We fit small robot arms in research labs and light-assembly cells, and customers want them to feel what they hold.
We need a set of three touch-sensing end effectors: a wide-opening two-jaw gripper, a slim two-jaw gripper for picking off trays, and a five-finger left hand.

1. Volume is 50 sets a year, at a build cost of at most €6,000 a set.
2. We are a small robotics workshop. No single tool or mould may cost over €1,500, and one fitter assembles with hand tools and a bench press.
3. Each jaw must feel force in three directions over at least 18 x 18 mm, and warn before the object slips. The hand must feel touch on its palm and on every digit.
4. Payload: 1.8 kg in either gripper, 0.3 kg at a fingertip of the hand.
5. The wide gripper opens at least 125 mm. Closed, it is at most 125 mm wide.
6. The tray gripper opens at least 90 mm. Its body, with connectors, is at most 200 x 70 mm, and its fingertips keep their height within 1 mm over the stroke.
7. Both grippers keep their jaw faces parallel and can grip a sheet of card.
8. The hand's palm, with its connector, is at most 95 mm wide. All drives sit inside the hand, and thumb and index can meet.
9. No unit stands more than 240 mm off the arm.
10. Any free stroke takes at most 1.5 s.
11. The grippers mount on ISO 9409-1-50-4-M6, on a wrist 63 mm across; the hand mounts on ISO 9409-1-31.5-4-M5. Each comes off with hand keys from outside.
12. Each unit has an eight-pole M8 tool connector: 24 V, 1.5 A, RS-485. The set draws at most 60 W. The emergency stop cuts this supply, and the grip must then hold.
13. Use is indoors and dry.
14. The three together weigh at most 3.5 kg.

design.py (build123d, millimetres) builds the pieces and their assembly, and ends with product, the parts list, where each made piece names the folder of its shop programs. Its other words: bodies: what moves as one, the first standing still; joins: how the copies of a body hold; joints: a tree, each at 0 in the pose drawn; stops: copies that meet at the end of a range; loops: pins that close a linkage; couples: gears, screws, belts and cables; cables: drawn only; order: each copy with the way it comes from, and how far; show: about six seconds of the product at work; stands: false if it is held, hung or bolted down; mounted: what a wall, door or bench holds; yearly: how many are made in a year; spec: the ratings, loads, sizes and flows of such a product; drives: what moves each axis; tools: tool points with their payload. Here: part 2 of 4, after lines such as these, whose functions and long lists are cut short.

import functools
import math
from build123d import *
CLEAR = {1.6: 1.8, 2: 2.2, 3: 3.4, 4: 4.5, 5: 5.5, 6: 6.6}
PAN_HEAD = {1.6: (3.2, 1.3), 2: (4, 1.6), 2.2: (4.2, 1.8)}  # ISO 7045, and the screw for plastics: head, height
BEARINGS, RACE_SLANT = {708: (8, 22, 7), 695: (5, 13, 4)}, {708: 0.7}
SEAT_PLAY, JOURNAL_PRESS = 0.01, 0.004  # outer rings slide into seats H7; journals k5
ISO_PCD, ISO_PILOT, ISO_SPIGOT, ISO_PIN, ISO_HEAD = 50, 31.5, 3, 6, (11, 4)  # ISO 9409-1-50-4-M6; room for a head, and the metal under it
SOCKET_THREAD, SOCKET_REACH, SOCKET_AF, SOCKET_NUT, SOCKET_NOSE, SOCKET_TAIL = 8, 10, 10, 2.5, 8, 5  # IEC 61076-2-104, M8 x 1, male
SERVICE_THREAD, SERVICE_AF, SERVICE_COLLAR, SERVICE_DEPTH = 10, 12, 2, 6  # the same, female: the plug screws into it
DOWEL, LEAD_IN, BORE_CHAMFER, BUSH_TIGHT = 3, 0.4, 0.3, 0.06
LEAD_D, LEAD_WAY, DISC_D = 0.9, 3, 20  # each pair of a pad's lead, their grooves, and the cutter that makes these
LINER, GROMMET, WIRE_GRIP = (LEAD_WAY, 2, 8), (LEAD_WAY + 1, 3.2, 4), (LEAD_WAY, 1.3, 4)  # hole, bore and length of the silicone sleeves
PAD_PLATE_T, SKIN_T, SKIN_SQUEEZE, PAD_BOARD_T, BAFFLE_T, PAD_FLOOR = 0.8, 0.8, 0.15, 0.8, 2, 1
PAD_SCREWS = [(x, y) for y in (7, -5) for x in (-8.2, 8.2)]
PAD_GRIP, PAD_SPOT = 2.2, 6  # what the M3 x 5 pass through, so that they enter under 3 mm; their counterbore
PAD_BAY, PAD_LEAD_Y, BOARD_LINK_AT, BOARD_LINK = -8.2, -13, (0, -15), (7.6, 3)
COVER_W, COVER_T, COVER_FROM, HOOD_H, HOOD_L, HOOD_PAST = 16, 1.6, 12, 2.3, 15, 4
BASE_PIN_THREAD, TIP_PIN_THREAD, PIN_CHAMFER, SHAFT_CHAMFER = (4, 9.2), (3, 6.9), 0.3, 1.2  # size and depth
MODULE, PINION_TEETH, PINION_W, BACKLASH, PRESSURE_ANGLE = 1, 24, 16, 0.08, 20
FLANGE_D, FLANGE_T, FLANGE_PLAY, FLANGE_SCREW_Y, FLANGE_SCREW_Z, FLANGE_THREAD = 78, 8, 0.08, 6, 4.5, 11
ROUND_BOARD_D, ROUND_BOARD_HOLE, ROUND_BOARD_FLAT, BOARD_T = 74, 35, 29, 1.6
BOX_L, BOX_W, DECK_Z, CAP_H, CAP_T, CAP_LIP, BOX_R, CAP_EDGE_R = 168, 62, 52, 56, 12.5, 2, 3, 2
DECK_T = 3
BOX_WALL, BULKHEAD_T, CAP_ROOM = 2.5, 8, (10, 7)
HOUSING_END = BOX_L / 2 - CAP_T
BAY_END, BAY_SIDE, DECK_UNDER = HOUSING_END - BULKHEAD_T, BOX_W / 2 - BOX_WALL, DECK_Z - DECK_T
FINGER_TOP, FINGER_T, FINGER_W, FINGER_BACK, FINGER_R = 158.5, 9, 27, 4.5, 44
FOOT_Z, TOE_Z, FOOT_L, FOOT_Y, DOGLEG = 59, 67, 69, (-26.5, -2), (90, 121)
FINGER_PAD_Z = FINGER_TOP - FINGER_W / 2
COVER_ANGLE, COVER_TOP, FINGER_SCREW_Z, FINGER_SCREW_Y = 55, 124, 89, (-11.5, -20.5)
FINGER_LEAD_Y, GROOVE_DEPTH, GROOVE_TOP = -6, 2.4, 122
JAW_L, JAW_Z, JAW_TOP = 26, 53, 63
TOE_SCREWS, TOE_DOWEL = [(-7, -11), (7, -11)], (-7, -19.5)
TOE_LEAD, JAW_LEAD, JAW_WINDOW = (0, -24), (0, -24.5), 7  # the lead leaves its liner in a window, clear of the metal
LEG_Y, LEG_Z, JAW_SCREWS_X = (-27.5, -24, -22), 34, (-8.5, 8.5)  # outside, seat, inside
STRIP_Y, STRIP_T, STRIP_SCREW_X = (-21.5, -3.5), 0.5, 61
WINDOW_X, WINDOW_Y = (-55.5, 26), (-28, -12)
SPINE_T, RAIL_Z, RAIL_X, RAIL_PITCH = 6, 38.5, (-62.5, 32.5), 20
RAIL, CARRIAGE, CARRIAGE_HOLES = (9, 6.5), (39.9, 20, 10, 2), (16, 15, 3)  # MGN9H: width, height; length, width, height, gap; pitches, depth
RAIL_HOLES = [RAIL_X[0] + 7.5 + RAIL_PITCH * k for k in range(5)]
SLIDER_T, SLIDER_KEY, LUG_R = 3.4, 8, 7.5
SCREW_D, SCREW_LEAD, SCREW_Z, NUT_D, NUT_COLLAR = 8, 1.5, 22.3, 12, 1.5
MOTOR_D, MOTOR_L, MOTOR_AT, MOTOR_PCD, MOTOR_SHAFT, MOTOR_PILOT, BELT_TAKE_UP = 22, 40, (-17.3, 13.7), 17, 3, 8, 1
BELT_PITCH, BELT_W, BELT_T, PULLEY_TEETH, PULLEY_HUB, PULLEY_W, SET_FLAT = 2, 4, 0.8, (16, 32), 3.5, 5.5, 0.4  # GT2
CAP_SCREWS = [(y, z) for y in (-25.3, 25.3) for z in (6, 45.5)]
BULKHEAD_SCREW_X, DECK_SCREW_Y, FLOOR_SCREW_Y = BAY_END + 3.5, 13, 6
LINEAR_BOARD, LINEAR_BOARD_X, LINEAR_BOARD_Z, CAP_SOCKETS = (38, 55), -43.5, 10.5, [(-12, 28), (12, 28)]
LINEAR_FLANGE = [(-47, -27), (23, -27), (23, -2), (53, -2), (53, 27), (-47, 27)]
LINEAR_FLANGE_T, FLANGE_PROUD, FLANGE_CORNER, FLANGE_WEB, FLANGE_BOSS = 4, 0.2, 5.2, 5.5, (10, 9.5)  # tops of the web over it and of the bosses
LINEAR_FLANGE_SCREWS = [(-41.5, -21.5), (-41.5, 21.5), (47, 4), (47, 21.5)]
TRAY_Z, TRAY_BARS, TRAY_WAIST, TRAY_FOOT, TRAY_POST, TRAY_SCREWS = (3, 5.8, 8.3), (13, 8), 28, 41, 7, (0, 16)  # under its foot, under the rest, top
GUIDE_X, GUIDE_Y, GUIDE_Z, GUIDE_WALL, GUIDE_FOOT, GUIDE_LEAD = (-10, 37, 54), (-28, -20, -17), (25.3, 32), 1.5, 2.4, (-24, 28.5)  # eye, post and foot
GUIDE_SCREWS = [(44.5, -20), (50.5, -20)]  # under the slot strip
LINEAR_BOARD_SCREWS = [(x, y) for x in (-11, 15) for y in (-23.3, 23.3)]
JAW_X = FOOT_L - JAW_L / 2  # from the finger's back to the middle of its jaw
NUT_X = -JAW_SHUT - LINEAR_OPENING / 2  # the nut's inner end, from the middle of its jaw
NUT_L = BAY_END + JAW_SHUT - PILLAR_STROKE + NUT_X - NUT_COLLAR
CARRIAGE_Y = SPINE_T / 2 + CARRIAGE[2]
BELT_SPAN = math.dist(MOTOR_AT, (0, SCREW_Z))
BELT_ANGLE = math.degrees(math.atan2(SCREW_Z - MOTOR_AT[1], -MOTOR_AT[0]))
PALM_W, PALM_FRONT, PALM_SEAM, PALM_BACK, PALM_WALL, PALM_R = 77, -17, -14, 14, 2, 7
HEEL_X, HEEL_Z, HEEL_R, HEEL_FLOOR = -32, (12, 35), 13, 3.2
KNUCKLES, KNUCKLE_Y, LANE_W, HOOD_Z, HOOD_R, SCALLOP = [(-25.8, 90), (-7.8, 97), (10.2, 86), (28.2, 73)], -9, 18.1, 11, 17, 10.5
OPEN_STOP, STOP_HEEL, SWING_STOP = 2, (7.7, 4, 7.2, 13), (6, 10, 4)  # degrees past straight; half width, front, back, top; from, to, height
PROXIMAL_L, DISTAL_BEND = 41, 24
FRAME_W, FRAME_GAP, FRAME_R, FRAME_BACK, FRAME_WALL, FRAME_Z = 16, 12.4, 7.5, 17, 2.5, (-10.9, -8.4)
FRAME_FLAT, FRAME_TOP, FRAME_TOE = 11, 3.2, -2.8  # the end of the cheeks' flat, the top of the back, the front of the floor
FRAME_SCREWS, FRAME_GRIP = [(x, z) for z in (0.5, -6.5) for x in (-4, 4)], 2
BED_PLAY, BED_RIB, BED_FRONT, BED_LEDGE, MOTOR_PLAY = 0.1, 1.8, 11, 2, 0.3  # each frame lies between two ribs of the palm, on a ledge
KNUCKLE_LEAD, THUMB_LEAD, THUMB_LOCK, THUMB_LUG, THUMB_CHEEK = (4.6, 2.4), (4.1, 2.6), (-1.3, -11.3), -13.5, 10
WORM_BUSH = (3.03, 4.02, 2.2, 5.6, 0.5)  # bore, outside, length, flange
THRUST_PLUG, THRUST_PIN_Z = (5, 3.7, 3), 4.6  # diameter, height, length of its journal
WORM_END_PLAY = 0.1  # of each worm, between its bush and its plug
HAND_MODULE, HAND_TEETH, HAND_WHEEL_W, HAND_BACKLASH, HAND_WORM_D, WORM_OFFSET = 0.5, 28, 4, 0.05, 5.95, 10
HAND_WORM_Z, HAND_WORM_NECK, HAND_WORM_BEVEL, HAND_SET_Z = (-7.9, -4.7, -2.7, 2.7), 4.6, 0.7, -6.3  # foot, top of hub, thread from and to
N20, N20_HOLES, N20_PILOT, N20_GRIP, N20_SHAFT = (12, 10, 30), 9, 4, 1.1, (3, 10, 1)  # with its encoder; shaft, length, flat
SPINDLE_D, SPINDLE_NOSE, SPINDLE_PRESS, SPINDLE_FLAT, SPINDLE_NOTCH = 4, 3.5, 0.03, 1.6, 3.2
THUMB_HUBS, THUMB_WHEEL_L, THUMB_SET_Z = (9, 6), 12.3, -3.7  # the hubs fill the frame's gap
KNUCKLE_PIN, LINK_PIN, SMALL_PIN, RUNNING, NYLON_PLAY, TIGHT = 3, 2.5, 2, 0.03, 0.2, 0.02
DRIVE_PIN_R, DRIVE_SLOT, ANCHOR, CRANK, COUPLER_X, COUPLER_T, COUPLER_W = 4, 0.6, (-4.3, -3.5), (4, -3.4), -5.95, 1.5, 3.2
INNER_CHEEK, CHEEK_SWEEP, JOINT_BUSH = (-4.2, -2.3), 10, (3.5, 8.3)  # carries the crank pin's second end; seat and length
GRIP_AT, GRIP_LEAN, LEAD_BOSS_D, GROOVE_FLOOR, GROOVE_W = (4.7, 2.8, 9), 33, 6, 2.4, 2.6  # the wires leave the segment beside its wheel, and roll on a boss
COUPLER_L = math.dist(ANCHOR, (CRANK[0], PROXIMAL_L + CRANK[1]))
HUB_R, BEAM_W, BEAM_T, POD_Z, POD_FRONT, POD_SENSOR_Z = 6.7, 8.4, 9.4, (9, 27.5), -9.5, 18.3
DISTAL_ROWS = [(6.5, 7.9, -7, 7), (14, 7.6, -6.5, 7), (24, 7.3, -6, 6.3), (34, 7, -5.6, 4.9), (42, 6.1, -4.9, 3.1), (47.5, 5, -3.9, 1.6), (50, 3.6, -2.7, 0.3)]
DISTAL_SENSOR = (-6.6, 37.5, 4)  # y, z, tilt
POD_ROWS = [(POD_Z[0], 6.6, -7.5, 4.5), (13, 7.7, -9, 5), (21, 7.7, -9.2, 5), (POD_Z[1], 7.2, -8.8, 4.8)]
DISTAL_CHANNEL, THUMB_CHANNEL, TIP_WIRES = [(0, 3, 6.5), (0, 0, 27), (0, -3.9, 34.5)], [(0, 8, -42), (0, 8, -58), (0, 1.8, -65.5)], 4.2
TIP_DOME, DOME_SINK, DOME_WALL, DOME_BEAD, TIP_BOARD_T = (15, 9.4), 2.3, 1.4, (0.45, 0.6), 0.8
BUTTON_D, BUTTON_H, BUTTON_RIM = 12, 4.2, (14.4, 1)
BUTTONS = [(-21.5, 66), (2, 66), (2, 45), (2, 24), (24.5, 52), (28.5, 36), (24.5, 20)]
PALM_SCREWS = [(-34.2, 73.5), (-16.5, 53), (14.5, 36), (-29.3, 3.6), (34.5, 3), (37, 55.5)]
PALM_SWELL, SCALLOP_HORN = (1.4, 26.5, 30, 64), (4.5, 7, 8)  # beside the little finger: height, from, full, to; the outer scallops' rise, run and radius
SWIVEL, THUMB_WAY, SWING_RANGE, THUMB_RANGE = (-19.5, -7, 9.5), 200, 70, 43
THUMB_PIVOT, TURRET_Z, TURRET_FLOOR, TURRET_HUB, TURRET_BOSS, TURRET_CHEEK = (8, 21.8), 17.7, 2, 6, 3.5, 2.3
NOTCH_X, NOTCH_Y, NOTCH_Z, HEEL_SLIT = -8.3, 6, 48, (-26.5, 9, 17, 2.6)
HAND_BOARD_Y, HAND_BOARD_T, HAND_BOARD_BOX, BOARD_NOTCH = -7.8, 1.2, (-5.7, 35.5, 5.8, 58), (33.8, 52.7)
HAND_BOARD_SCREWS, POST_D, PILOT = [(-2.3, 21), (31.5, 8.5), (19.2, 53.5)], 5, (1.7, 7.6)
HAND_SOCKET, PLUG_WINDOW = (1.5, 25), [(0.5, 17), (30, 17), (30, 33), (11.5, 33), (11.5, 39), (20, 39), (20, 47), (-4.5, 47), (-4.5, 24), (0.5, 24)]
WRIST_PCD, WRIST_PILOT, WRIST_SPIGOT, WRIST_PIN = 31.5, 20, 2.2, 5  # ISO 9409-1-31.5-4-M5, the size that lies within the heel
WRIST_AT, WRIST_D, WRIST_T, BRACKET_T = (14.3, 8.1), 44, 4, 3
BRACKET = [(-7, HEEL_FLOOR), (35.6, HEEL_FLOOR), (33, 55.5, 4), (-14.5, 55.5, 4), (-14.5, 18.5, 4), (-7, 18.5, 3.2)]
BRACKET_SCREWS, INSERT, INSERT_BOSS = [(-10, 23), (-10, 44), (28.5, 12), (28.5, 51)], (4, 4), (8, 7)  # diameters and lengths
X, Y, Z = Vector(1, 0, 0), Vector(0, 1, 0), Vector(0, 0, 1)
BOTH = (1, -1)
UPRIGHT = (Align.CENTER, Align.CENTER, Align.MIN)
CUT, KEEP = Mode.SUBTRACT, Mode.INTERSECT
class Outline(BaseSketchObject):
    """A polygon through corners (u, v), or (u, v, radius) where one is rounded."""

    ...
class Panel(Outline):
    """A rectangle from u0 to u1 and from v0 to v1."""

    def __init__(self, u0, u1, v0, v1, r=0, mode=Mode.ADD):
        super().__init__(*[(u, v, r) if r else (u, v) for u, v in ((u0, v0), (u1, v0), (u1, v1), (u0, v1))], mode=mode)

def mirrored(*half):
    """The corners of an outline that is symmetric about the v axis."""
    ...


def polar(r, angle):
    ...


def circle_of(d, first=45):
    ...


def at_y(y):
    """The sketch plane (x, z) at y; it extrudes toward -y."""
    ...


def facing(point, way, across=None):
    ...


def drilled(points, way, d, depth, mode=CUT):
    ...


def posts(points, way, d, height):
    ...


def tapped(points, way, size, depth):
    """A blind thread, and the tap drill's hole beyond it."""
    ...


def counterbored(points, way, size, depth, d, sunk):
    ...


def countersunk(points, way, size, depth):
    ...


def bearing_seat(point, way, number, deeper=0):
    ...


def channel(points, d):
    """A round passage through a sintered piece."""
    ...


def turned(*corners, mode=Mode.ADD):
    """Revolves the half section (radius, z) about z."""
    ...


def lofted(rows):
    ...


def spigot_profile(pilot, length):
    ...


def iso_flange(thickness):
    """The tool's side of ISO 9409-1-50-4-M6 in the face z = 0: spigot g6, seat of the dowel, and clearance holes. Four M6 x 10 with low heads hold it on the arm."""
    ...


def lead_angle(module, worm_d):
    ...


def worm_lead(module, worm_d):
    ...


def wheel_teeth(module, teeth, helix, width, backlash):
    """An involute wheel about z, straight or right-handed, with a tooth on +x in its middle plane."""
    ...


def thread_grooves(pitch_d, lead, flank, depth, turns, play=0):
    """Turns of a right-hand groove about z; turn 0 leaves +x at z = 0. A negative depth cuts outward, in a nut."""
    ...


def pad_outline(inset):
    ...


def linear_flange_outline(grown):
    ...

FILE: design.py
def make_housing():
    pocket, (boss, top) = LINEAR_FLANGE_T - FLANGE_PROUD, FLANGE_BOSS
    (left, _), (bay, _), (_, notch), (right, _) = LINEAR_FLANGE[:4]
    with BuildPart() as housing:
        with BuildSketch(Plane.YZ):
            Outline(*mirrored((BOX_W / 2, 0, BOX_R), (BOX_W / 2, DECK_UNDER)))
            Panel(-BAY_SIDE, BAY_SIDE, BOX_WALL, DECK_UNDER, mode=CUT)
        extrude(amount=HOUSING_END, both=True)
        with BuildSketch(Plane.XY.offset(BOX_WALL)):  # web over the flange; it ends at the motor
            Panel(-HOUSING_END, HOUSING_END, -BOX_W / 2 + 1, BOX_W / 2 - 1)
            Panel(-BOX_L, left - 2, -BAY_SIDE, BAY_SIDE, FLANGE_CORNER, mode=CUT)
            Panel(right + 2, BOX_L, -BAY_SIDE, BAY_SIDE, FLANGE_CORNER, mode=CUT)
            Panel(bay - 2, BOX_L, -BAY_SIDE, notch - 2, FLANGE_CORNER, mode=CUT)
        extrude(amount=FLANGE_WEB - BOX_WALL)
        with BuildSketch(mode=Mode.PRIVATE) as room:
            Panel(-BOX_L, BOX_L, -BAY_SIDE, BAY_SIDE)
            for x, y in LINEAR_FLANGE_SCREWS:
                with Locations((x, y + math.copysign(BOX_W / 2, y))):
                    SlotCenterToCenter(BOX_W, boss, rotation=90, mode=CUT)
            offset(amount=-FLANGE_CORNER)
            offset(amount=FLANGE_CORNER)
        with BuildSketch(Plane.XY.offset(FLANGE_WEB)):  # bosses for its screws, run into the walls
            Panel(-HOUSING_END, HOUSING_END, -BOX_W / 2 + 1, BOX_W / 2 - 1)
            add(room.sketch, mode=CUT)
        extrude(amount=top - FLANGE_WEB)
        extrude(linear_flange_outline(FLANGE_PLAY), pocket, mode=CUT)
        drilled([(x, y, 0) for x, y in circle_of(ISO_PCD)], Z, ISO_HEAD[0], FLANGE_WEB)
        drilled([(0, ISO_PCD / 2, 0)], Z, ISO_PIN + TIGHT, FLANGE_WEB)
        drilled([(x, y, 0) for x, y in LINEAR_FLANGE_SCREWS], Z, 4, top)
        countersunk([(i * BULKHEAD_SCREW_X, j * FLOOR_SCREW_Y, 0) for i in BOTH for j in BOTH], Z, 3, BOX_WALL)
    return housing.part


def make_linear_flange():
    """Is bolted to the arm first; the housing is then set over it and screwed on from the arm's side."""
    with BuildPart() as flange:
        extrude(linear_flange_outline(0), LINEAR_FLANGE_T)
        iso_flange(LINEAR_FLANGE_T)
        countersunk([(x, y, 0) for x, y in LINEAR_FLANGE_SCREWS], Z, 4, LINEAR_FLANGE_T)
    return flange.part


def make_board_tray():
    """Carries the board on the bulkhead, so that every lead is plugged while the drive lies open."""
    foot, under, top = TRAY_Z
    side, end = LINEAR_BOARD[1] / 2, LINEAR_BOARD_X + LINEAR_BOARD[0] / 2
    first, second = TRAY_BARS[0] - BAY_END, end - TRAY_BARS[1]
    screws = [(LINEAR_BOARD_X + x, y) for x, y in LINEAR_BOARD_SCREWS]
    with BuildPart() as tray:
        with BuildSketch(Plane.XY.offset(under)):
            Panel(-BAY_END, end, -side, side)
            for k in BOTH:
                Panel(first, second, k * TRAY_WAIST / 2, k * BOX_W, 3.2, mode=CUT)
        extrude(amount=top - under)
        with BuildSketch(Plane.XY.offset(foot)):
            Panel(-BAY_END, first, -TRAY_FOOT / 2, TRAY_FOOT / 2)
        extrude(amount=under - foot)
        posts([(x, y, top) for x, y in screws], Z, TRAY_POST, LINEAR_BOARD_Z - top)
        drilled([(x, y, foot) for x, y in screws], Z, 3, LINEAR_BOARD_Z)
        tapped([(-BAY_END, -y, under) for y in TRAY_SCREWS], X, 3, 7)
    return tray.part


def make_lead_guide():
    """A trough in which the pad's lead rolls, fenced off from slider and screw, with an eye that grips its fixed end."""
    (eye, post, end), (outside, trough, inside), (floor, fence) = GUIDE_X, GUIDE_Y, GUIDE_Z
    with BuildPart() as guide:
        with BuildSketch(at_y(inside)):
            Outline((eye, floor), (post + 2 * GUIDE_WALL, floor), (post + 2 * GUIDE_WALL, DECK_UNDER - GUIDE_FOOT, 1.5), (end, DECK_UNDER - GUIDE_FOOT), (end, DECK_UNDER), (post, DECK_UNDER), (post, fence, 1.5), (eye, fence))
        extrude(amount=inside - outside, dir=-Y)
        with BuildSketch(at_y(trough)):  # the heads of the slider's screws pass here
            Panel(eye, post, floor, DECK_UNDER)
        extrude(amount=BOX_W, dir=Y, mode=CUT)
        with BuildSketch(at_y(trough - GUIDE_WALL)):
            Panel(eye + LINER[2], post, floor + GUIDE_WALL, DECK_UNDER)
        extrude(amount=BOX_W, dir=-Y, mode=CUT)
        drilled([(eye, *GUIDE_LEAD)], X, LEAD_WAY, LINER[2])
        drilled([(x, y, DECK_UNDER) for x, y in GUIDE_SCREWS], -Z, CLEAR[2] + 0.2, GUIDE_FOOT)
    return guide.part


def make_deck():
    """Top plate, with the spine that carries a rail on each side against a shoulder."""
    shoulder, foot = RAIL_Z + RAIL[0] / 2, RAIL_Z - RAIL[0] / 2
    with BuildPart() as deck:
        with BuildSketch(Plane.YZ):
            Panel(-BOX_W / 2, BOX_W / 2, DECK_UNDER, DECK_Z)
        extrude(amount=HOUSING_END, both=True)
        with BuildSketch(Plane.YZ):
            Outline(*mirrored((SPINE_T / 2, foot), (SPINE_T / 2, shoulder), (SPINE_T / 2 + 1, shoulder), (SPINE_T / 2 + 1, DECK_UNDER)))
        extrude(amount=BAY_END, both=True)
        with BuildSketch(Plane.XY.offset(DECK_UNDER)):
            with PolarLocations(0, 2):
                Panel(*WINDOW_X, *WINDOW_Y, 1.6)
        extrude(amount=DECK_T, mode=CUT)
        drilled([(side * x, -SPINE_T / 2, RAIL_Z) for side in BOTH for x in RAIL_HOLES], Y, 3, SPINE_T)
        countersunk([(i * BULKHEAD_SCREW_X, j * DECK_SCREW_Y, DECK_Z) for i in BOTH for j in BOTH], -Z, 3, DECK_T)
        drilled([(i * STRIP_SCREW_X, j * sum(STRIP_Y) / 2, DECK_Z) for i in BOTH for j in BOTH], -Z, 2, DECK_T)
        drilled([(side * x, side * y, DECK_Z) for side in BOTH for x, y in GUIDE_SCREWS], -Z, 2, DECK_T)
    return deck.part


def motor_screws():
    return [(MOTOR_AT[0] + u, MOTOR_AT[1] + v) for u, v in (polar(MOTOR_PCD / 2, BELT_ANGLE + side * 90) for side in BOTH)]


def make_bulkhead():
    """Carries a screw bearing; at one end also the motor, in slots that tension the belt, and at the other the board's tray."""
    with BuildPart() as bulkhead:
        with BuildSketch(Plane.YZ.offset(BAY_END)):
            Panel(0.05 - BAY_SIDE, BAY_SIDE - 0.05, BOX_WALL, DECK_UNDER, 0.8)
            with Locations(MOTOR_AT):
                SlotCenterToCenter(BELT_TAKE_UP, MOTOR_PILOT + 0.2, rotation=BELT_ANGLE, mode=CUT)
            with Locations(motor_screws()):
                SlotCenterToCenter(BELT_TAKE_UP, CLEAR[2], rotation=BELT_ANGLE, mode=CUT)
            with Locations([(side * 15, 37) for side in BOTH]):
                RectangleRounded(13, 10, 3.2, mode=CUT)
        extrude(amount=BULKHEAD_T)
        with BuildSketch(Plane.YZ.offset(HOUSING_END)):
            with Locations(motor_screws()):
                SlotCenterToCenter(BELT_TAKE_UP, 4.2, rotation=BELT_ANGLE)
        extrude(amount=3 - BULKHEAD_T, mode=CUT)
        bearing_seat((BAY_END, 0, SCREW_Z), X, 695)
        drilled([(BAY_END, 0, SCREW_Z)], X, 11, BULKHEAD_T)
        drilled([(BAY_END, y, z) for y, z in CAP_SCREWS], X, 3, BULKHEAD_T)
        drilled([(BAY_END, y, TRAY_Z[1]) for y in TRAY_SCREWS], X, CLEAR[3], BULKHEAD_T)
        tapped([(BULKHEAD_SCREW_X, side * FLOOR_SCREW_Y, BOX_WALL) for side in BOTH], Z, 3, 6.4)
        drilled([(BULKHEAD_SCREW_X, side * DECK_SCREW_Y, DECK_UNDER) for side in BOTH], -Z, 3, 7)
    return bulkhead.part


def end_cap(room_depth, sockets):
    with BuildPart() as cap:
        with BuildSketch(Plane.YZ.offset(HOUSING_END - CAP_LIP)):
            Panel(-BOX_W / 2, BOX_W / 2, 0, CAP_H, BOX_R)
        extrude(amount=CAP_T + CAP_LIP)
        fillet(cap.faces().sort_by(Axis.X)[-1].edges(), CAP_EDGE_R)
        with BuildSketch(Plane.YZ.offset(HOUSING_END)):  # the lip lies over the ends of the strips
            Panel(-BOX_W, BOX_W, -1, DECK_Z + STRIP_T + 0.1)
        extrude(amount=-CAP_LIP, mode=CUT)
        with BuildSketch(Plane.YZ.offset(HOUSING_END)):
            Panel(0.5 - BAY_SIDE, BAY_SIDE - 0.5, 3, DECK_UNDER)
            with Locations([(math.copysign(abs(y) + 4, y), z + math.copysign(4, z - SCREW_Z)) for y, z in CAP_SCREWS]):
                RectangleRounded(16, 16, 4, mode=CUT)
            offset(amount=-3.2)
            offset(amount=3.2)
        extrude(amount=room_depth, mode=CUT)
        counterbored([(BOX_L / 2, y, z) for y, z in CAP_SCREWS], -X, 3, CAP_T, 6, 3.5)
        for (y, z), size in zip(sockets, (SOCKET_THREAD, SERVICE_THREAD)):
            drilled([(BOX_L / 2, y, z)], -X, size, CAP_T)
    return cap.part


def make_belt_cap():
    return end_cap(CAP_ROOM[0], [])


def make_socket_cap():
    return end_cap(CAP_ROOM[1], CAP_SOCKETS)


def carriage_screws():
    return [(i * CARRIAGE_HOLES[0] / 2, RAIL_Z + j * CARRIAGE_HOLES[1] / 2) for i in BOTH for j in BOTH]


def make_slider():
    """Joins carriage, nut and jaw; x = 0 is the middle of the jaw."""
    lug, outside, under = NUT_X - NUT_COLLAR, -CARRIAGE_Y - SLIDER_T, RAIL_Z - CARRIAGE[1] / 2 - 1.7
    with BuildPart() as slider:
        with BuildSketch(Plane.YZ.offset(lug - NUT_L)):
            Panel(outside, -CARRIAGE_Y, under - 0.8, DECK_UNDER - 0.5)
            Panel(LEG_Y[1], outside, RAIL_Z - SLIDER_KEY / 2, RAIL_Z + SLIDER_KEY / 2)
        extrude(amount=JAW_L / 2 - lug + NUT_L)
        with BuildSketch(at_y(-CARRIAGE_Y)):  # it rises into the deck's window round the upper screws
            Panel(-JAW_L / 2, JAW_L / 2, RAIL_Z, DECK_Z - 1.5)
        extrude(amount=SLIDER_T)
        with BuildSketch(Plane.YZ.offset(lug)):
            Outline((outside, under), (outside, SCREW_Z - 2), (-2, SCREW_Z - LUG_R + 0.3), (0, SCREW_Z), (0, under))
            with Locations((0, SCREW_Z)):
                Circle(LUG_R)
                Circle(NUT_D / 2, mode=CUT)
        extrude(amount=-NUT_L)
        drilled([(x, outside, z) for x, z in carriage_screws()], Y, CLEAR[3], SLIDER_T)
        tapped([(x, LEG_Y[1], RAIL_Z) for x in JAW_SCREWS_X], Y, 3, 7.4)
    return slider.part


def make_jaw():
    """Reaches round the slot strip, down to the slider."""
    outside, seat, inside = LEG_Y
    with BuildPart() as jaw:
        with BuildSketch(Plane.YZ):
            Outline((outside, LEG_Z), (seat, LEG_Z), (seat, RAIL_Z + SLIDER_KEY / 2), (inside, RAIL_Z + SLIDER_KEY / 2), (inside, JAW_Z), (FOOT_Y[1], JAW_Z), (FOOT_Y[1], FOOT_Z),
                    (FOOT_Y[0], FOOT_Z), (FOOT_Y[0], JAW_TOP), (-BOX_W / 2, JAW_TOP, 1), (-BOX_W / 2, JAW_Z), (outside, JAW_Z))
        extrude(amount=JAW_L / 2, both=True)
        countersunk([(x, outside, RAIL_Z) for x in JAW_SCREWS_X], Y, 3, seat - outside)
        drilled([(x, y, FOOT_Z) for x, y in TOE_SCREWS], -Z, 3, FOOT_Z - JAW_Z)
        drilled([(*TOE_DOWEL, FOOT_Z)], -Z, DOWEL - TIGHT, FOOT_Z - JAW_Z)
        drilled([(*JAW_LEAD, FOOT_Z)], -Z, LEAD_WAY, LINER[2] + 2)
        drilled([(JAW_LEAD[0], outside, FOOT_Z - LINER[2] - JAW_WINDOW / 2)], Y, JAW_WINDOW, inside - outside)
    return jaw.part


FINGER_CENTRE = (-FINGER_T - FINGER_R, TOE_Z + FINGER_R)  # of the hollow of the U


def finger_hollow(deeper):
    """What lies inside the finger's curved face, or a face that much deeper."""
    with BuildSketch() as hollow:
        with Locations(FINGER_CENTRE):
            Circle(FINGER_R + deeper)
        Panel(-2 * FOOT_L, deeper - FINGER_T, FINGER_CENTRE[1], 2 * FINGER_TOP)
        Panel(-2 * FOOT_L, FINGER_CENTRE[0], TOE_Z - deeper, FINGER_TOP)
    return hollow.sketch


def cover_recess(gap):
    with BuildSketch() as recess:
        foot = Vector(FINGER_CENTRE) + Vector(polar(2 * FINGER_R, gap - COVER_ANGLE))
        Outline(FINGER_CENTRE, (foot.X, foot.Y), (0, COVER_TOP - gap), (FINGER_CENTRE[0], COVER_TOP - gap))
        add(finger_hollow(COVER_T), mode=KEEP)
    return recess.sketch


def lead_groove_path():
    """The middle of the disc cutter that makes the groove for the lead."""
    r, (x, z) = FINGER_R + COVER_T + GROOVE_DEPTH - DISC_D / 2, FINGER_CENTRE
    with BuildLine() as path:
        CenterArc(FINGER_CENTRE, r, -COVER_ANGLE, COVER_ANGLE)
        Line((x + r, z), (x + r, GROOVE_TOP))
    return path.wire()


def finger_dogleg():
    with BuildSketch() as dogleg:
        half = FINGER_W / 2
        Outline((FOOT_Y[0], FOOT_Z), (FOOT_Y[1], FOOT_Z), (FOOT_Y[1], DOGLEG[0], 12), (half, DOGLEG[1], 20), (half, FINGER_TOP, 4.5),
                (-half, FINGER_TOP, 4.5), (-half, DOGLEG[1], 12), (FOOT_Y[0], DOGLEG[0], 20))
    return dogleg.sketch


def finger_screws(deeper):
    """Places of the cover's screws on the curved face, and their way in."""
    rise = (FINGER_SCREW_Z - FINGER_CENTRE[1]) / FINGER_R
    way = Vector(math.sqrt(1 - rise**2), 0, rise)
    return [Vector(FINGER_CENTRE[0], y, FINGER_CENTRE[1]) + way * (FINGER_R + deeper) for y in FINGER_SCREW_Y], way


def make_finger():
    """x = 0 is its back; the foot runs toward -x."""
    on_pad = Plane(origin=(-FINGER_BACK, 0, FINGER_PAD_Z), x_dir=-Y, z_dir=-X)
    with BuildPart() as finger:
        with BuildSketch(Plane.XZ):
            Outline((-FOOT_L, FOOT_Z), (0, FOOT_Z, 3), (0, FINGER_TOP), (-FOOT_L, FINGER_TOP))
            add(finger_hollow(0), mode=CUT)
            add(cover_recess(0), mode=CUT)
        extrude(amount=BOX_W, both=True)
        extrude(Plane.YZ * finger_dogleg(), -FOOT_L, mode=KEEP)
        extrude(on_pad * pad_outline(-0.1), FINGER_T, mode=CUT)
        with BuildSketch(at_y(FINGER_LEAD_Y)):
            SlotArc(lead_groove_path(), DISC_D)
        extrude(amount=LEAD_WAY / 2, both=True, mode=CUT)
        with BuildSketch(Plane.YZ.offset(GROOVE_DEPTH - FINGER_BACK)):  # from the pad's back to the groove
            start, end = Vector(0, FINGER_PAD_Z + PAD_LEAD_Y), Vector(FINGER_LEAD_Y, DOGLEG[1])
            SlotCenterPoint((start + end) / 2, end, LEAD_WAY + 0.4)
        extrude(amount=-FINGER_T, mode=CUT)
        counterbored([(0, x, FINGER_PAD_Z + y) for x, y in PAD_SCREWS], -X, 3, FINGER_BACK, PAD_SPOT, FINGER_BACK - PAD_GRIP)
        tapped(*finger_screws(COVER_T - 0.3), 2, 5.5)
        drilled([(x - JAW_X, y, TOE_Z) for x, y in TOE_SCREWS], Z, 6.5, 3)
        for points, d in ((TOE_SCREWS, CLEAR[3]), ([TOE_DOWEL], DOWEL + TIGHT), ([TOE_LEAD], LEAD_WAY)):
            drilled([(x - JAW_X, y, FOOT_Z) for x, y in points], Z, d, TOE_Z - FOOT_Z + 2)
    return finger.part


def make_finger_cover():
    with BuildPart() as cover:
        with BuildSketch(Plane.XZ):
            add(cover_recess(1.6))
            add(finger_hollow(0), mode=CUT)
        extrude(amount=BOX_W, both=True)
        extrude(Plane.YZ * finger_dogleg(), -FOOT_L, mode=KEEP)
        countersunk(*finger_screws(0), 2, COVER_T + 0.2)
    return cover.part


def make_slot_strip():
    with BuildPart() as strip:
        with BuildSketch():
            RectangleRounded(2 * HOUSING_END - 1, STRIP_Y[1] - STRIP_Y[0], 1)
        extrude(amount=STRIP_T)
        drilled([(side * STRIP_SCREW_X, 0, 0) for side in BOTH], Z, CLEAR[2] + 0.2, STRIP_T)
    return strip.part


def make_linear_board():
    with BuildPart() as board:
        with BuildSketch():
            RectangleRounded(*LINEAR_BOARD, 2)
        extrude(amount=BOARD_T)
        drilled([(x, y, 0) for x, y in LINEAR_BOARD_SCREWS], Z, 3.2, BOARD_T)
    return board.part


def rail_section(play):
    half, height = RAIL[0] / 2 + play, RAIL[1] + play
    with BuildSketch() as section:
        Outline(*mirrored((half, 0), (half, 3.6), (half - 0.8, 4.4), (half, 5.2), (half, height)))
    return section.sketch


def make_rail():
    with BuildPart() as rail:
        extrude(Plane.YZ.offset(RAIL_X[0]) * rail_section(0), RAIL_X[1] - RAIL_X[0], dir=X)
        counterbored([(x, 0, RAIL[1]) for x in RAIL_HOLES], -Z, 3, RAIL[1], 6, 3.5)
    return rail.part


def make_carriage():
    length, width, height, gap = CARRIAGE
    with BuildPart() as carriage:
        with BuildSketch(Plane.YZ):
            Panel(-width / 2, width / 2, gap, height)
            add(rail_section(0.03), mode=CUT)
        extrude(amount=length / 2, both=True)
        drilled([(x, z - RAIL_Z, height) for x, z in carriage_screws()], -Z, 3, CARRIAGE_HOLES[2])
    return carriage.part


def set_flat(r, start):
    """For the set screw of a pulley."""
    with Locations((0, 2 * r - SET_FLAT, start)):
        Box(2 * r, 2 * r, CAP_T, align=UPRIGHT, mode=CUT)


def make_lead_screw():
    """Rolled Tr8 x 1.5, right-hand on one half and left-hand on the other, bought with its ends machined; the thread is drawn plain."""
    r, journal, end = SCREW_D / 2, BEARINGS[695][0] / 2, BAY_END - 0.05
    tail, nose = -BAY_END - 5, HOUSING_END + 0.5 + PULLEY_HUB + PULLEY_W
    with BuildPart() as screw:
        turned((0, tail), (journal, tail), (journal, -end), (r - 1, -end), (r, 1 - end), (r, -1), (r - 1, -1), (r - 1, 1), (r, 1), (r, end - 1), (r - 1, end), (journal, end), (journal, nose), (0, nose))
        for side in BOTH:
            posts([(0, 0, side * end)], side * Z, 2 * journal + JOURNAL_PRESS, BEARINGS[695][2] + 0.3)
        set_flat(journal, HOUSING_END)
    return screw.part

def make_lead_nut():
    r = NUT_D / 2
    with BuildPart() as nut:
        turned((SCREW_D / 2, 0), (r + 1, 0), (r + 1, NUT_COLLAR), (r, NUT_COLLAR), (r, NUT_COLLAR + NUT_L - 0.2), (SCREW_D / 2, NUT_COLLAR + NUT_L - 0.2))
    return nut.part


def make_motor():
    with BuildPart() as motor:
        posts([(0, 0, 0)], -Z, MOTOR_D, MOTOR_L)
        posts([(0, 0, 0)], Z, MOTOR_PILOT, 1.5)
        drilled([(0, 0, 1.5)], -Z, MOTOR_SHAFT + 0.1, 20)
        drilled([(0, side * MOTOR_PCD / 2, 0) for side in BOTH], -Z, 2, 4)
    return motor.part


def make_motor_shaft():
    with BuildPart() as shaft:
        posts([(0, 0, -18.4)], Z, MOTOR_SHAFT, 18.4 + BULKHEAD_T + 0.5 + PULLEY_HUB + PULLEY_W)
        set_flat(MOTOR_SHAFT / 2, BULKHEAD_T)
    return shaft.part


def pulley_radius(teeth):
    return teeth * BELT_PITCH / (2 * math.pi) - 0.25


def pulley(teeth, bore, flanged):
    r, top = pulley_radius(teeth), PULLEY_HUB + PULLEY_W
    with BuildPart() as wheel:
        with BuildSketch(Plane.XY.offset(PULLEY_HUB)):
            Circle(r)
            with PolarLocations(r - 0.15, teeth):
                Circle(0.58, mode=CUT)
        extrude(amount=PULLEY_W)
        posts([(0, 0, 0)], Z, bore + 2 * 3.2, PULLEY_HUB)
        if flanged:
            posts([(0, 0, PULLEY_HUB), (0, 0, top - 0.5)], Z, 2 * r + 2.4, 0.5)
        drilled([(0, 0, 0)], Z, bore, top)
        drilled([(0, 0, PULLEY_HUB / 2)], Y, 2, bore / 2 + 3.2)
    return wheel.part


def make_motor_pulley():
    return pulley(PULLEY_TEETH[0], MOTOR_SHAFT, True)


def make_screw_pulley():
    return pulley(PULLEY_TEETH[1], BEARINGS[695][0], False)


def belt_outline(out):
    small, large = (pulley_radius(teeth) + out for teeth in PULLEY_TEETH)
    angle = math.degrees(math.acos((small - large) / BELT_SPAN))
    (u, v), (p, q) = polar(small, angle), polar(large, angle)
    with BuildSketch() as outline:
        with BuildLine():
            ThreePointArc((u, v), (-small, 0), (u, -v))
            Line((u, -v), (BELT_SPAN + p, -q))
            ThreePointArc((BELT_SPAN + p, -q), (BELT_SPAN + large, 0), (BELT_SPAN + p, q))
            Line((BELT_SPAN + p, q), (u, v))
        make_face()
    return outline.sketch


def make_belt():
    """Its back only; the teeth lie in the pulleys' grooves."""
    with BuildPart() as belt:
        extrude(belt_outline(BELT_T), BELT_W)
        extrude(belt_outline(0), BELT_W, mode=CUT)
    return belt.part


# ---- Hand
def palm_block(inset):
    """The palm's outside, or the room inside it, rounded over each knuckle and along the back."""
    side, back, lane = PALM_W / 2 - inset, PALM_BACK - inset, LANE_W / 2 + PALM_WALL + 0.45 - inset
    with BuildPart() as block:
        for x, z in KNUCKLES:
            with BuildSketch(Plane.YZ.offset(x)):
                Outline((PALM_SEAM, 0), (back, 0), (back, z + HOOD_Z - inset, HOOD_R - inset), (PALM_SEAM, z + HOOD_Z - inset))
            extrude(amount=lane, both=True)
        heel, body = (HEEL_X + inset, HEEL_R), (-side, PALM_R)
        for z, (left, r) in ((HEEL_FLOOR if inset else 0, heel), (HEEL_Z[0], heel), (HEEL_Z[1], body), (2 * KNUCKLES[1][1], body)):
            with BuildSketch(Plane.XY.offset(z)):
                Outline((side, PALM_SEAM), (side, back, PALM_R - inset), (left, back, r - inset), (left, PALM_SEAM))
        loft(ruled=True, mode=KEEP)
    return block.part


def motor_room():
    with BuildSketch() as room:
        with Locations((0, WORM_OFFSET)):
            RectangleRounded(N20[0] + 2 * MOTOR_PLAY, N20[1] + 2 * MOTOR_PLAY, 2 * MOTOR_PLAY)
    return room.sketch


KNUCKLE_SEATS = [Pos(x, KNUCKLE_Y, z) for x, z in KNUCKLES] + [facing(SWIVEL, -X, Z)]
TURRET_W = FRAME_W + 2 * (0.15 + TURRET_CHEEK)
WRIST = Pos(*WRIST_AT, HEEL_FLOOR - WRIST_T)
WRIST_DOWEL = polar(WRIST_PCD / 2, -45)


def make_palm_shell():
    side, inner, low, bed = PALM_W / 2, PALM_BACK - PALM_WALL, FRAME_Z[0], FRAME_W / 2 + BED_PLAY
    with BuildPart() as shell:
        add(palm_block(0))
        with BuildPart(mode=CUT):
            add(palm_block(PALM_WALL))
            with BuildSketch(at_y(PALM_BACK)):  # walls round the thumb's notch
                Panel(-side, NOTCH_X + 1.5, TURRET_Z, NOTCH_Z + 1.3)
                Panel(-side, SWIVEL[0] - FRAME_R - 0.3, 0, TURRET_Z)
            extrude(amount=PALM_W, dir=-Y, mode=CUT)
            for seat in KNUCKLE_SEATS:  # a bed behind each frame
                with BuildSketch(Plane(seat).offset(low - BED_LEDGE)):
                    Panel(-bed - BED_RIB, bed + BED_RIB, BED_FRONT, 2 * FRAME_BACK)
                extrude(amount=FRAME_TOP - low + BED_LEDGE, mode=CUT)
        with BuildSketch(at_y(NOTCH_Y)):
            Outline((-PALM_W, TURRET_Z - 0.2), (NOTCH_X, TURRET_Z - 0.2), (NOTCH_X, NOTCH_Z, 2), (-PALM_W, NOTCH_Z))
        extrude(amount=PALM_W, dir=-Y, mode=CUT)
        with BuildSketch(Plane.XY.offset(SWIVEL[2])):  # room for the swivel's frame
            left, right, back = SWIVEL[0] - FRAME_R - 0.3, SWIVEL[0] - THUMB_LUG + 0.3, SWIVEL[1] + FRAME_BACK
            Outline((left, PALM_FRONT), (right, PALM_FRONT), (right, SWIVEL[1] + BED_FRONT), (SWIVEL[0] - low, SWIVEL[1] + BED_FRONT), (SWIVEL[0] - low, back),
                    (SWIVEL[0] - FRAME_TOP - 0.3, back), (left, SWIVEL[1] + FRAME_FLAT + 0.2))
        extrude(amount=bed, both=True, mode=CUT)
        with BuildSketch(Plane(Pos(*SWIVEL[:2], TURRET_Z - 1) * Rot(0, 0, THUMB_WAY - OPEN_STOP))):  # the turret's stop
            Outline((SWING_STOP[0], -TURRET_W / 2), (SWING_STOP[1], -TURRET_W / 2), (SWING_STOP[0], -TURRET_W), (SWING_STOP[0] - 3, -TURRET_W))
            with Locations(Rot(0, 0, OPEN_STOP - THUMB_WAY)):
                Panel(-side, side, -side, NOTCH_Y - SWIVEL[1] + 1, mode=KEEP)
        extrude(amount=SWING_STOP[2] + 1)
        with BuildSketch(Plane.YZ.offset(HEEL_X - 1)):  # the cover's slit runs on round the heel
            with Locations((PALM_SEAM, HEEL_SLIT[1])):
                SlotOverall(-2 * PALM_SEAM, HEEL_SLIT[3])
        extrude(amount=2.5, mode=CUT)
        for (x, z), way in zip((KNUCKLES[0], KNUCKLES[-1]), (-X, X)):
            drilled([(x, KNUCKLE_Y, z)], way, 2 * FRAME_R + 2, LANE_W)
            with Locations((x, KNUCKLE_Y - HOOD_Z, z + HOOD_Z)):
                Box(2 * LANE_W - 4, 2 * HOOD_Z, 2 * HOOD_Z, mode=CUT)
        for x, z in KNUCKLES:  # each finger's lane
            with BuildSketch(at_y(KNUCKLE_Y + FRAME_R + 0.5)):
                Panel(x - LANE_W / 2, x + LANE_W / 2, z - SCALLOP, 2 * z)
            extrude(amount=PALM_W, dir=-Y, mode=CUT)
        for seat in KNUCKLE_SEATS:  # seats of the frames and room for their motors
            with BuildSketch(Plane(seat).offset(low)):
                Panel(-bed, bed, 0, FRAME_BACK)
            extrude(amount=FRAME_TOP - low, mode=CUT)
            extrude(Plane(seat).offset(low) * motor_room(), -N20[2] - MOTOR_PLAY, mode=CUT)
            screws = [(seat * Pos(x, FRAME_BACK, z)).position for x, z in FRAME_SCREWS]
            drilled(screws, Y, CLEAR[2] + 0.2, PALM_BACK)
            drilled([p + Y * FRAME_GRIP for p in screws], Y, 4.4, PALM_BACK)
        with BuildSketch(at_y(KNUCKLE_Y + WORM_OFFSET)):  # the first motor slides in over the roof of the thumb's notch
            (x, z), half = KNUCKLES[0], N20[0] / 2 + MOTOR_PLAY
            Panel(x - half, x + half, z + low - N20[2] - MOTOR_PLAY, z + low)
        extrude(amount=PALM_W, dir=-Y, mode=CUT)
        board = PALM_SEAM + BOARD_T
        posts([(x, board, z) for x, z in PALM_SCREWS[1:3]], Y, POST_D, inner + 0.5 - board)
        with BuildSketch(at_y(PALM_SEAM)):
            Panel(1 - side, PALM_SCREWS[0][0] + POST_D / 2 - 0.3, PALM_SCREWS[0][1] - POST_D / 2, PALM_SCREWS[0][1] + POST_D / 2)
        extrude(amount=PILOT[1] + 1.2, dir=Y)
        posts([(x, PALM_SEAM, z) for x, z in PALM_SCREWS[4:5]], Y, POST_D, PILOT[1] + 1.2)
        with BuildSketch(at_y(PALM_SEAM)):
            swell, start, full, end = PALM_SWELL
            Outline((side - 1, start), (side, start), (side + swell, full), (side + swell, end), (side - 1, end))
            Panel(PALM_SCREWS[5][0] - POST_D / 2, side, PALM_SCREWS[5][1] - POST_D / 2, PALM_SCREWS[5][1] + POST_D / 2)
        extrude(amount=PILOT[1] - 0.3, dir=Y)
        drilled([(x, PALM_SEAM, z) for x, z in PALM_SCREWS], Y, *PILOT)
        posts([(x, HAND_BOARD_Y, z) for x, z in HAND_BOARD_SCREWS], Y, POST_D, inner + 0.5 - HAND_BOARD_Y)
        drilled([(x, HAND_BOARD_Y, z) for x, z in HAND_BOARD_SCREWS], Y, *PILOT)
        posts([(side - 1, *HAND_SOCKET)], -X, SOCKET_AF + 4, PALM_WALL + SOCKET_NUT - 1)
        with BuildSketch(Plane.YZ.offset(side - PALM_WALL)):  # traps the socket's nut
            with Locations(HAND_SOCKET):
                RegularPolygon(SOCKET_AF / 2 + 0.15, 6, major_radius=False)
        extrude(amount=-SOCKET_NUT, mode=CUT)
        drilled([(side, *HAND_SOCKET)], -X, SOCKET_THREAD + 0.3, PALM_WALL)
        drilled([(NOTCH_X, 1.5, 36)], X, 6, 2)
        posts([(x, inner + 0.5, z) for x, z in BRACKET_SCREWS], -Y, INSERT_BOSS[0], INSERT_BOSS[1] - PALM_WALL + 0.5)
        drilled([(x, PALM_BACK, z) for x, z in BRACKET_SCREWS], -Y, INSERT[0], INSERT[1] + 2)
        with BuildSketch(at_y(PALM_BACK)):  # the plugs of the board are reached through this window
            Outline(*[(x, z, 2) for x, z in PLUG_WINDOW])
        extrude(amount=PALM_WALL, mode=CUT)
        with BuildSketch():  # seat of the wrist's flange
            with Locations(WRIST_AT):
                Circle(WRIST_D / 2 + NYLON_PLAY)
                Panel(-WRIST_D / 2 - NYLON_PLAY, WRIST_D, 0, WRIST_D)
                Rectangle(WRIST_PILOT, 2 * WRIST_D)
        extrude(amount=HEEL_FLOOR, mode=CUT)
    return shell.part


def make_palm_cover():
    side, thickness = PALM_W / 2, PALM_SEAM - PALM_FRONT
    tops, (swell, start, full, _), (rise, run, r) = [z - SCALLOP for x, z in KNUCKLES], PALM_SWELL, SCALLOP_HORN
    steps = [KNUCKLES[0][0] + LANE_W / 2, KNUCKLES[2][0] - LANE_W / 2, KNUCKLES[3][0] - LANE_W / 2]
    with BuildPart() as cover:
        with BuildSketch(at_y(PALM_SEAM)):
            Outline((HEEL_X, 0), (side, 0), (side, start, 4), (side + swell, full, 4), (side + swell, tops[3] + rise, 1.3), (side + swell - run, tops[3], r),
                    (steps[2], tops[3], r), (steps[2], tops[2], 2), (steps[1], tops[2], r), (steps[1], tops[1], 2), (steps[0], tops[1], 2),
                    (steps[0], tops[0], 4.5), (run - side, tops[0], r), (-side, tops[0] + rise, 1.3), (-side, NOTCH_Z, 3), (NOTCH_X, NOTCH_Z, 2), (NOTCH_X, TURRET_Z - 0.2, 0.5), (HEEL_X, TURRET_Z - 0.2, 2))
        extrude(amount=thickness, dir=-Y)
        fillet([e for e in cover.faces().sort_by(Axis.Y)[0].edges() if e.center().Z > 0.1], 1.2)
        with BuildSketch(at_y(PALM_FRONT)):
            with Locations(HEEL_SLIT[:2]):
                SlotOverall(*HEEL_SLIT[2:])
        extrude(amount=thickness / 2, dir=Y, mode=CUT)
        drilled([(SWIVEL[0], SWIVEL[1], 1.2)], Z, 2 * FRAME_R + 0.8, TURRET_Z)
        drilled([(x, PALM_SEAM, z) for x, z in BUTTONS], -Y, BUTTON_D + 0.3, thickness)
        drilled([(x, PALM_SEAM, z) for x, z in BUTTONS], -Y, BUTTON_RIM[0] + 0.5, BUTTON_RIM[1] - SKIN_SQUEEZE)
        drilled([(x, PALM_FRONT, z) for x, z in PALM_SCREWS], Y, 2.5, thickness)
        drilled([(x, PALM_FRONT, z) for x, z in PALM_SCREWS], Y, 4.5, PAN_HEAD[2.2][1])
    return cover.part


def make_wrist_bracket():
    """Is bolted to the arm first, by four countersunk M5; the palm is then set on it and screwed to its back, which shuts the window over the plugs."""
    with BuildPart() as bracket:
        turned((0, -WRIST_SPIGOT), *spigot_profile(WRIST_PILOT, WRIST_SPIGOT), (WRIST_D / 2, 0), (WRIST_D / 2, WRIST_T), (0, WRIST_T))
        countersunk([(x, y, WRIST_T) for x, y in circle_of(WRIST_PCD, 0)], -Z, 5, WRIST_T)
        drilled([(*WRIST_DOWEL, 0)], Z, WRIST_PIN - TIGHT, WRIST_T)
        back = Plane(WRIST.inverse() * at_y(PALM_BACK + BRACKET_T).location)
        with BuildSketch(back):
            Outline(*BRACKET)
        extrude(amount=BRACKET_T)
        countersunk([back.from_local_coords(p) for p in BRACKET_SCREWS], -Y, 3, BRACKET_T)
    return bracket.part


def motor_frame(bore, *toe):
    """Holds a gearmotor and its worm at their distance from the wheel."""
    low, floor = FRAME_Z
    with BuildPart() as frame:
        with BuildSketch(Plane.YZ):
            Outline(polar(FRAME_R, 205), *toe, (FRAME_BACK, low), (FRAME_BACK, FRAME_TOP), (FRAME_FLAT, FRAME_R), (0, FRAME_R))
            Circle(FRAME_R)
        extrude(amount=FRAME_W / 2, both=True)
        with BuildSketch(Plane.XY.offset(floor)):
            Panel(-FRAME_GAP / 2, FRAME_GAP / 2, -2 * FRAME_R, FRAME_BACK - FRAME_WALL, 1.6)
        extrude(amount=2 * FRAME_BACK, mode=CUT)
        drilled([(-FRAME_W / 2, 0, 0)], X, bore, FRAME_W)
        drilled([(-FRAME_W / 2, WORM_OFFSET, THRUST_PIN_Z)], X, SMALL_PIN, FRAME_W)
        drilled([(0, WORM_OFFSET, low)], Z, N20_PILOT, floor - low)
        counterbored([(side * N20_HOLES / 2, WORM_OFFSET, floor) for side in BOTH], -Z, 1.6, floor - low, 3.2, floor - low - N20_GRIP)
        drilled([(x, FRAME_BACK, z) for x, z in FRAME_SCREWS], -Y, 2, FRAME_WALL + 2)
    return frame.part


def make_knuckle_frame():
    with BuildPart() as frame:
        add(motor_frame(KNUCKLE_PIN + RUNNING, (FRAME_TOE, FRAME_Z[0])))
        drilled([(-FRAME_W / 2, *ANCHOR)], X, LINK_PIN - TIGHT, FRAME_W / 2)
        drilled([(*KNUCKLE_LEAD, FRAME_Z[1])], -Z, WIRE_GRIP[0], FRAME_R)
    return frame.part


def make_thumb_frame():
    """One swings the thumb and one bends it; the second takes the thumb's lock pin and leads."""
    with BuildPart() as frame:
        add(motor_frame(SPINDLE_D, (FRAME_TOE, THUMB_LUG), (0, THUMB_LUG), (FRAME_Z[0] - THUMB_LUG, FRAME_Z[0], 5.2)))
        drilled([(-FRAME_W / 2, *THUMB_LOCK)], X, SMALL_PIN + RUNNING, FRAME_W)
        drilled([(*THUMB_LEAD, FRAME_Z[1])], -Z, GROMMET[0], FRAME_R)
    return frame.part


def make_worm_bush():
    """Carries the motor's shaft under the worm; its flange takes the thrust of the grip off the gearhead."""
    bore, outside, length, flange, flange_t = WORM_BUSH
    with BuildPart() as bush:
        turned((bore / 2, 0), (flange / 2, 0), (flange / 2, -flange_t), (outside / 2, -flange_t), (outside / 2, 0.15 - length), (outside / 2 - 0.1, -length), (bore / 2, -length))
    return bush.part


def thrust_plug_profile():
    d, height, length = THRUST_PLUG
    r, face = (N20_SHAFT[0] - RUNNING) / 2, HAND_WORM_Z[3] + WORM_END_PLAY
    return [(r - PIN_CHAMFER, face - length), (r, face - length + PIN_CHAMFER), (r, face), (d / 2, face), (d / 2, face + height)]


def make_thrust_plug():
    """The worm's upper bearing: pinned across the frame, it takes the thrust when the digit is pushed from behind."""
    profile = thrust_plug_profile()
    with BuildPart() as plug:
        turned((0, profile[0][1]), *profile, (0, profile[-1][1]))
        drilled([(-THRUST_PLUG[0], 0, THRUST_PIN_Z)], X, SMALL_PIN + RUNNING, 2 * THRUST_PLUG[0])
    return plug.part


def hand_worm_profile():
    foot, hub, start, end = HAND_WORM_Z
    crest, neck = HAND_WORM_D / 2 + HAND_MODULE, HAND_WORM_NECK / 2
    return [(crest, foot), (crest, hub), (neck, hub), (neck, start), (crest, start + HAND_WORM_BEVEL), (crest, end - HAND_WORM_BEVEL), (neck, end)]


def make_hand_worm():
    foot, hub, start, end = HAND_WORM_Z
    with BuildPart() as worm:
        turned((0, foot), *hand_worm_profile(), (0, end))
        with BuildPart(mode=CUT):
            for groove in thread_grooves(HAND_WORM_D, worm_lead(HAND_MODULE, HAND_WORM_D), PRESSURE_ANGLE, 1.2 * HAND_MODULE, range(-3, 3)):
                add(groove, clean=False)
            split(bisect_by=Plane.XY.offset(hub + 0.2), keep=Keep.TOP)
        drilled([(0, 0, foot)], Z, N20_SHAFT[0], end - foot)
        drilled([(0, 0, HAND_SET_Z)], X, 2, HAND_WORM_D)
    return worm.part


def hand_teeth():
    """Hobbed straight across, and given their hollow by running in on the hardened worm."""
    return wheel_teeth(HAND_MODULE, HAND_TEETH, lead_angle(HAND_MODULE, HAND_WORM_D), HAND_WHEEL_W, HAND_BACKLASH)


def make_hand_wheel():
    with BuildPart() as wheel:
        add(hand_teeth())
        drilled([(0, 0, -HAND_WHEEL_W / 2)], Z, KNUCKLE_PIN - TIGHT, HAND_WHEEL_W)
        with BuildSketch():  # the drive pin finds its own radius
            with Locations((0, DRIVE_PIN_R)):
                SlotCenterToCenter(DRIVE_SLOT, SMALL_PIN, rotation=90)
        extrude(amount=HAND_WHEEL_W, both=True, mode=CUT)
    return wheel.part


def make_thumb_wheel():
    """Its hubs place it between the cheeks, and its set screw holds the spindle in."""
    with BuildPart() as wheel:
        add(hand_teeth())
        for d, way in zip(THUMB_HUBS, (-Z, Z)):
            posts([(0, 0, 0)], way, d, THUMB_WHEEL_L / 2)
        drilled([(0, 0, -THUMB_WHEEL_L / 2)], Z, SPINDLE_D, THUMB_WHEEL_L)
        drilled([(0, 0, THUMB_SET_Z)], -X, 3, THUMB_HUBS[0])
    return wheel.part


def spindle_profile(swing):
    """Half section: a journal through frame and wheel, and a head that is pressed into the turret; the bending spindle has a pressed nose too."""
    r, head, nose, inside = (SPINDLE_D - RUNNING) / 2, (SPINDLE_D + SPINDLE_PRESS) / 2, (SPINDLE_NOSE + SPINDLE_PRESS) / 2, TURRET_W / 2 - TURRET_CHEEK
    if swing:
        seat = TURRET_Z - SWIVEL[2]
        return [(r - PIN_CHAMFER, -FRAME_W / 2), (r, PIN_CHAMFER - FRAME_W / 2), (r, seat), (head, seat + PIN_CHAMFER), (head, seat + TURRET_HUB)]
    return [(nose - PIN_CHAMFER, -TURRET_W / 2), (nose, PIN_CHAMFER - TURRET_W / 2), (nose, -inside), (r, -inside), (r, inside), (head, inside + PIN_CHAMFER), (head, TURRET_W / 2)]


def spindle(profile):
    with BuildPart() as part:
        turned((0, profile[0][1]), *profile, (0, profile[-1][1]))
        with Locations((-SPINDLE_FLAT - SPINDLE_D / 2, 0, THUMB_SET_Z)):  # the set screw stands in this notch
            Box(SPINDLE_D, SPINDLE_D, SPINDLE_NOTCH, mode=CUT)
    return part.part


def make_swing_spindle():
    return spindle(spindle_profile(True))


def make_bending_spindle():
    return spindle(spindle_profile(False))


def sensor_seat(y, z, tilt=0, roll=0):
    """A sensor's place on the front of a segment: z out of it, x along the segment."""
    return Pos(0, WORM_OFFSET, z) * Rot(0, 0, roll) * Pos(0, y - WORM_OFFSET, 0) * Rot(-tilt, 0, 0) * facing((0, 0, 0), -Y, Z)


def sensor_pocket(seat):
    """A raised rim with a pocket for the board, a groove for the dome's bead, and room for the wires beneath."""
    plane, (length, width) = Plane(seat), TIP_DOME
    extrude(plane * stadium(length + 2.8, width + 2.8), -DOME_SINK - 2)
    extrude(plane * stadium(length + 3, width + 3), width, mode=CUT)
    extrude(plane * stadium(length + 0.1, width + 0.1), -DOME_SINK, mode=CUT)
    extrude(plane.offset(TIP_BOARD_T - DOME_SINK) * stadium(length + 2 * DOME_BEAD[0] + 0.1, width + 2 * DOME_BEAD[0] + 0.1), DOME_BEAD[1], mode=CUT)
    extrude(plane * stadium(length - 2.5, width - 2.5), -DOME_SINK - 1.2, mode=CUT)


def stadium(length, width):
    with BuildSketch() as outline:
        SlotOverall(length, width)
    return outline.sketch


GRIP_WAY = Z.rotate(Axis.Y, -GRIP_LEAN)


def make_proximal():
    link_side, gap, (heel, front, back, top) = -BEAM_W / 2, FRAME_GAP / 2 - 0.2, STOP_HEEL
    with BuildPart() as segment:
        lofted(POD_ROWS)
        with BuildSketch(Plane.YZ):
            with Locations((0, PROXIMAL_L / 2)):
                SlotCenterToCenter(PROXIMAL_L, BEAM_T, rotation=90)
        extrude(amount=BEAM_W / 2, both=True)
        posts([(link_side, 0, 0)], X, 2 * HUB_R, BEAM_W)
        posts([(0, 0, 0)], X, LEAD_BOSS_D, gap)
        with BuildSketch(Plane.YZ.rotated((OPEN_STOP, 0, 0))):  # this heel lands on the frame's cheeks
            Outline((front, FRAME_R), (back, FRAME_R), (back, FRAME_R + 2, 1.5), (front, top))
        extrude(amount=heel, both=True)
        posts([(0, 0, PROXIMAL_L)], X, BEAM_T - 1, gap)
        sensor_pocket(sensor_seat(POD_FRONT, POD_SENSOR_Z))
        drilled([(-HAND_WHEEL_W / 2 - 0.1, 0, 0)], X, 2 * FRAME_R + 0.8, HAND_WHEEL_W + 0.2)
        with BuildSketch(Plane.YZ.offset(link_side)):  # the coupling link swings in here
            Outline((-7.4, 0), (1.5, 0), (4.4, POD_Z[1] + 1), (-3.2, POD_Z[1] + 1))
        extrude(amount=-FRAME_W / 2, mode=CUT)
        drilled([(INNER_CHEEK[1] + 0.2, 0, PROXIMAL_L)], -X, 2 * CHEEK_SWEEP, BEAM_W)
        drilled([(-gap, 0, 0)], X, KNUCKLE_PIN - TIGHT, 2 * gap)
        drilled([(-gap, 0, DRIVE_PIN_R)], X, SMALL_PIN - TIGHT, 2 * gap)
        with BuildSketch(at_y(BEAM_T)):  # the sensors' wires lie in its back
            Panel(-GROOVE_W / 2, GROOVE_W / 2, top + 0.5, PROXIMAL_L + BEAM_T)
        extrude(amount=BEAM_T - GROOVE_FLOOR, dir=-Y, mode=CUT)
        with BuildSketch(at_y(0)):  # and follow the bush's boss round its end
            Panel(-GROOVE_W / 2, GROOVE_W / 2, PROXIMAL_L, PROXIMAL_L + BEAM_T)
        extrude(amount=BEAM_T, both=True, mode=CUT)
        posts([(INNER_CHEEK[1] + 0.2, 0, PROXIMAL_L)], X, JOINT_BUSH[0] + 2, BEAM_W / 2)
        drilled([(-gap, 0, PROXIMAL_L)], X, JOINT_BUSH[0], 2 * gap)
        posts([GRIP_AT], GRIP_WAY, WIRE_GRIP[0] + 2, WIRE_GRIP[2])  # an eye for the sleeve that grips them
        drilled([Vector(GRIP_AT) - GRIP_WAY * 2], GRIP_WAY, WIRE_GRIP[0], 2 + math.hypot(GRIP_AT[0], GRIP_AT[0] / math.tan(math.radians(GRIP_LEAN))))
        drilled([(0, POD_FRONT, POD_SENSOR_Z)], Y, 2.4, BEAM_T - POD_FRONT)
    return segment.part


def make_joint_bush():
    """Takes the play out of the middle joint; its knurl is drawn plain."""
    return tube(JOINT_BUSH[0] + BUSH_TIGHT, SMALL_PIN + RUNNING, JOINT_BUSH[1])


CHANNEL_WAY = (Vector(DISTAL_CHANNEL[1]) - Vector(DISTAL_CHANNEL[0])).normalized()


def crank_in_distal():
    return tuple(Vector(CRANK).rotate(Axis.Z, -DISTAL_BEND))[:2]


def make_distal():
    """Origin on the middle joint, z along the segment."""
    root, half = DISTAL_ROWS[0][0], DISTAL_ROWS[0][1]
    with BuildPart() as segment:
        lofted(DISTAL_ROWS)
        with BuildSketch(Plane.YZ):
            Circle(4.6)
            with Locations(crank_in_distal()):
                Circle(2.6)
            Panel(-3.4, 3.4, root, root + 5)
            make_hull()
        extrude(amount=half + 0.1, both=True)
        sensor_pocket(sensor_seat(*DISTAL_SENSOR))
        with BuildSketch(Plane.XY.offset(root + 1.6)):  # slots for the coupling link and for the inner segment
            Panel(-FRAME_GAP / 2, INNER_CHEEK[0], -12, 12)
            Panel(INNER_CHEEK[1], FRAME_GAP / 2, -12, 12)
        extrude(amount=-20, mode=CUT)
        drilled([(-FRAME_W / 2, 0, 0)], X, SMALL_PIN - TIGHT, FRAME_W)
        drilled([(-FRAME_W / 2, *crank_in_distal())], X, LINK_PIN - TIGHT, FRAME_W / 2)
        channel(DISTAL_CHANNEL, 2.4)
        drilled([DISTAL_CHANNEL[0]], CHANNEL_WAY, WIRE_GRIP[0], WIRE_GRIP[2] + 2)
    return segment.part


def make_coupler():
    """Curls the outer segment as the knuckle turns."""
    with BuildPart() as coupler:
        with BuildSketch():
            Panel(0, COUPLER_L, -COUPLER_W / 2, COUPLER_W / 2)
            with Locations((0, 0), (COUPLER_L, 0)):
                Circle(LINK_PIN / 2 + 1.05)
                Circle((LINK_PIN + RUNNING) / 2, mode=CUT)
        extrude(amount=COUPLER_T)
    return coupler.part
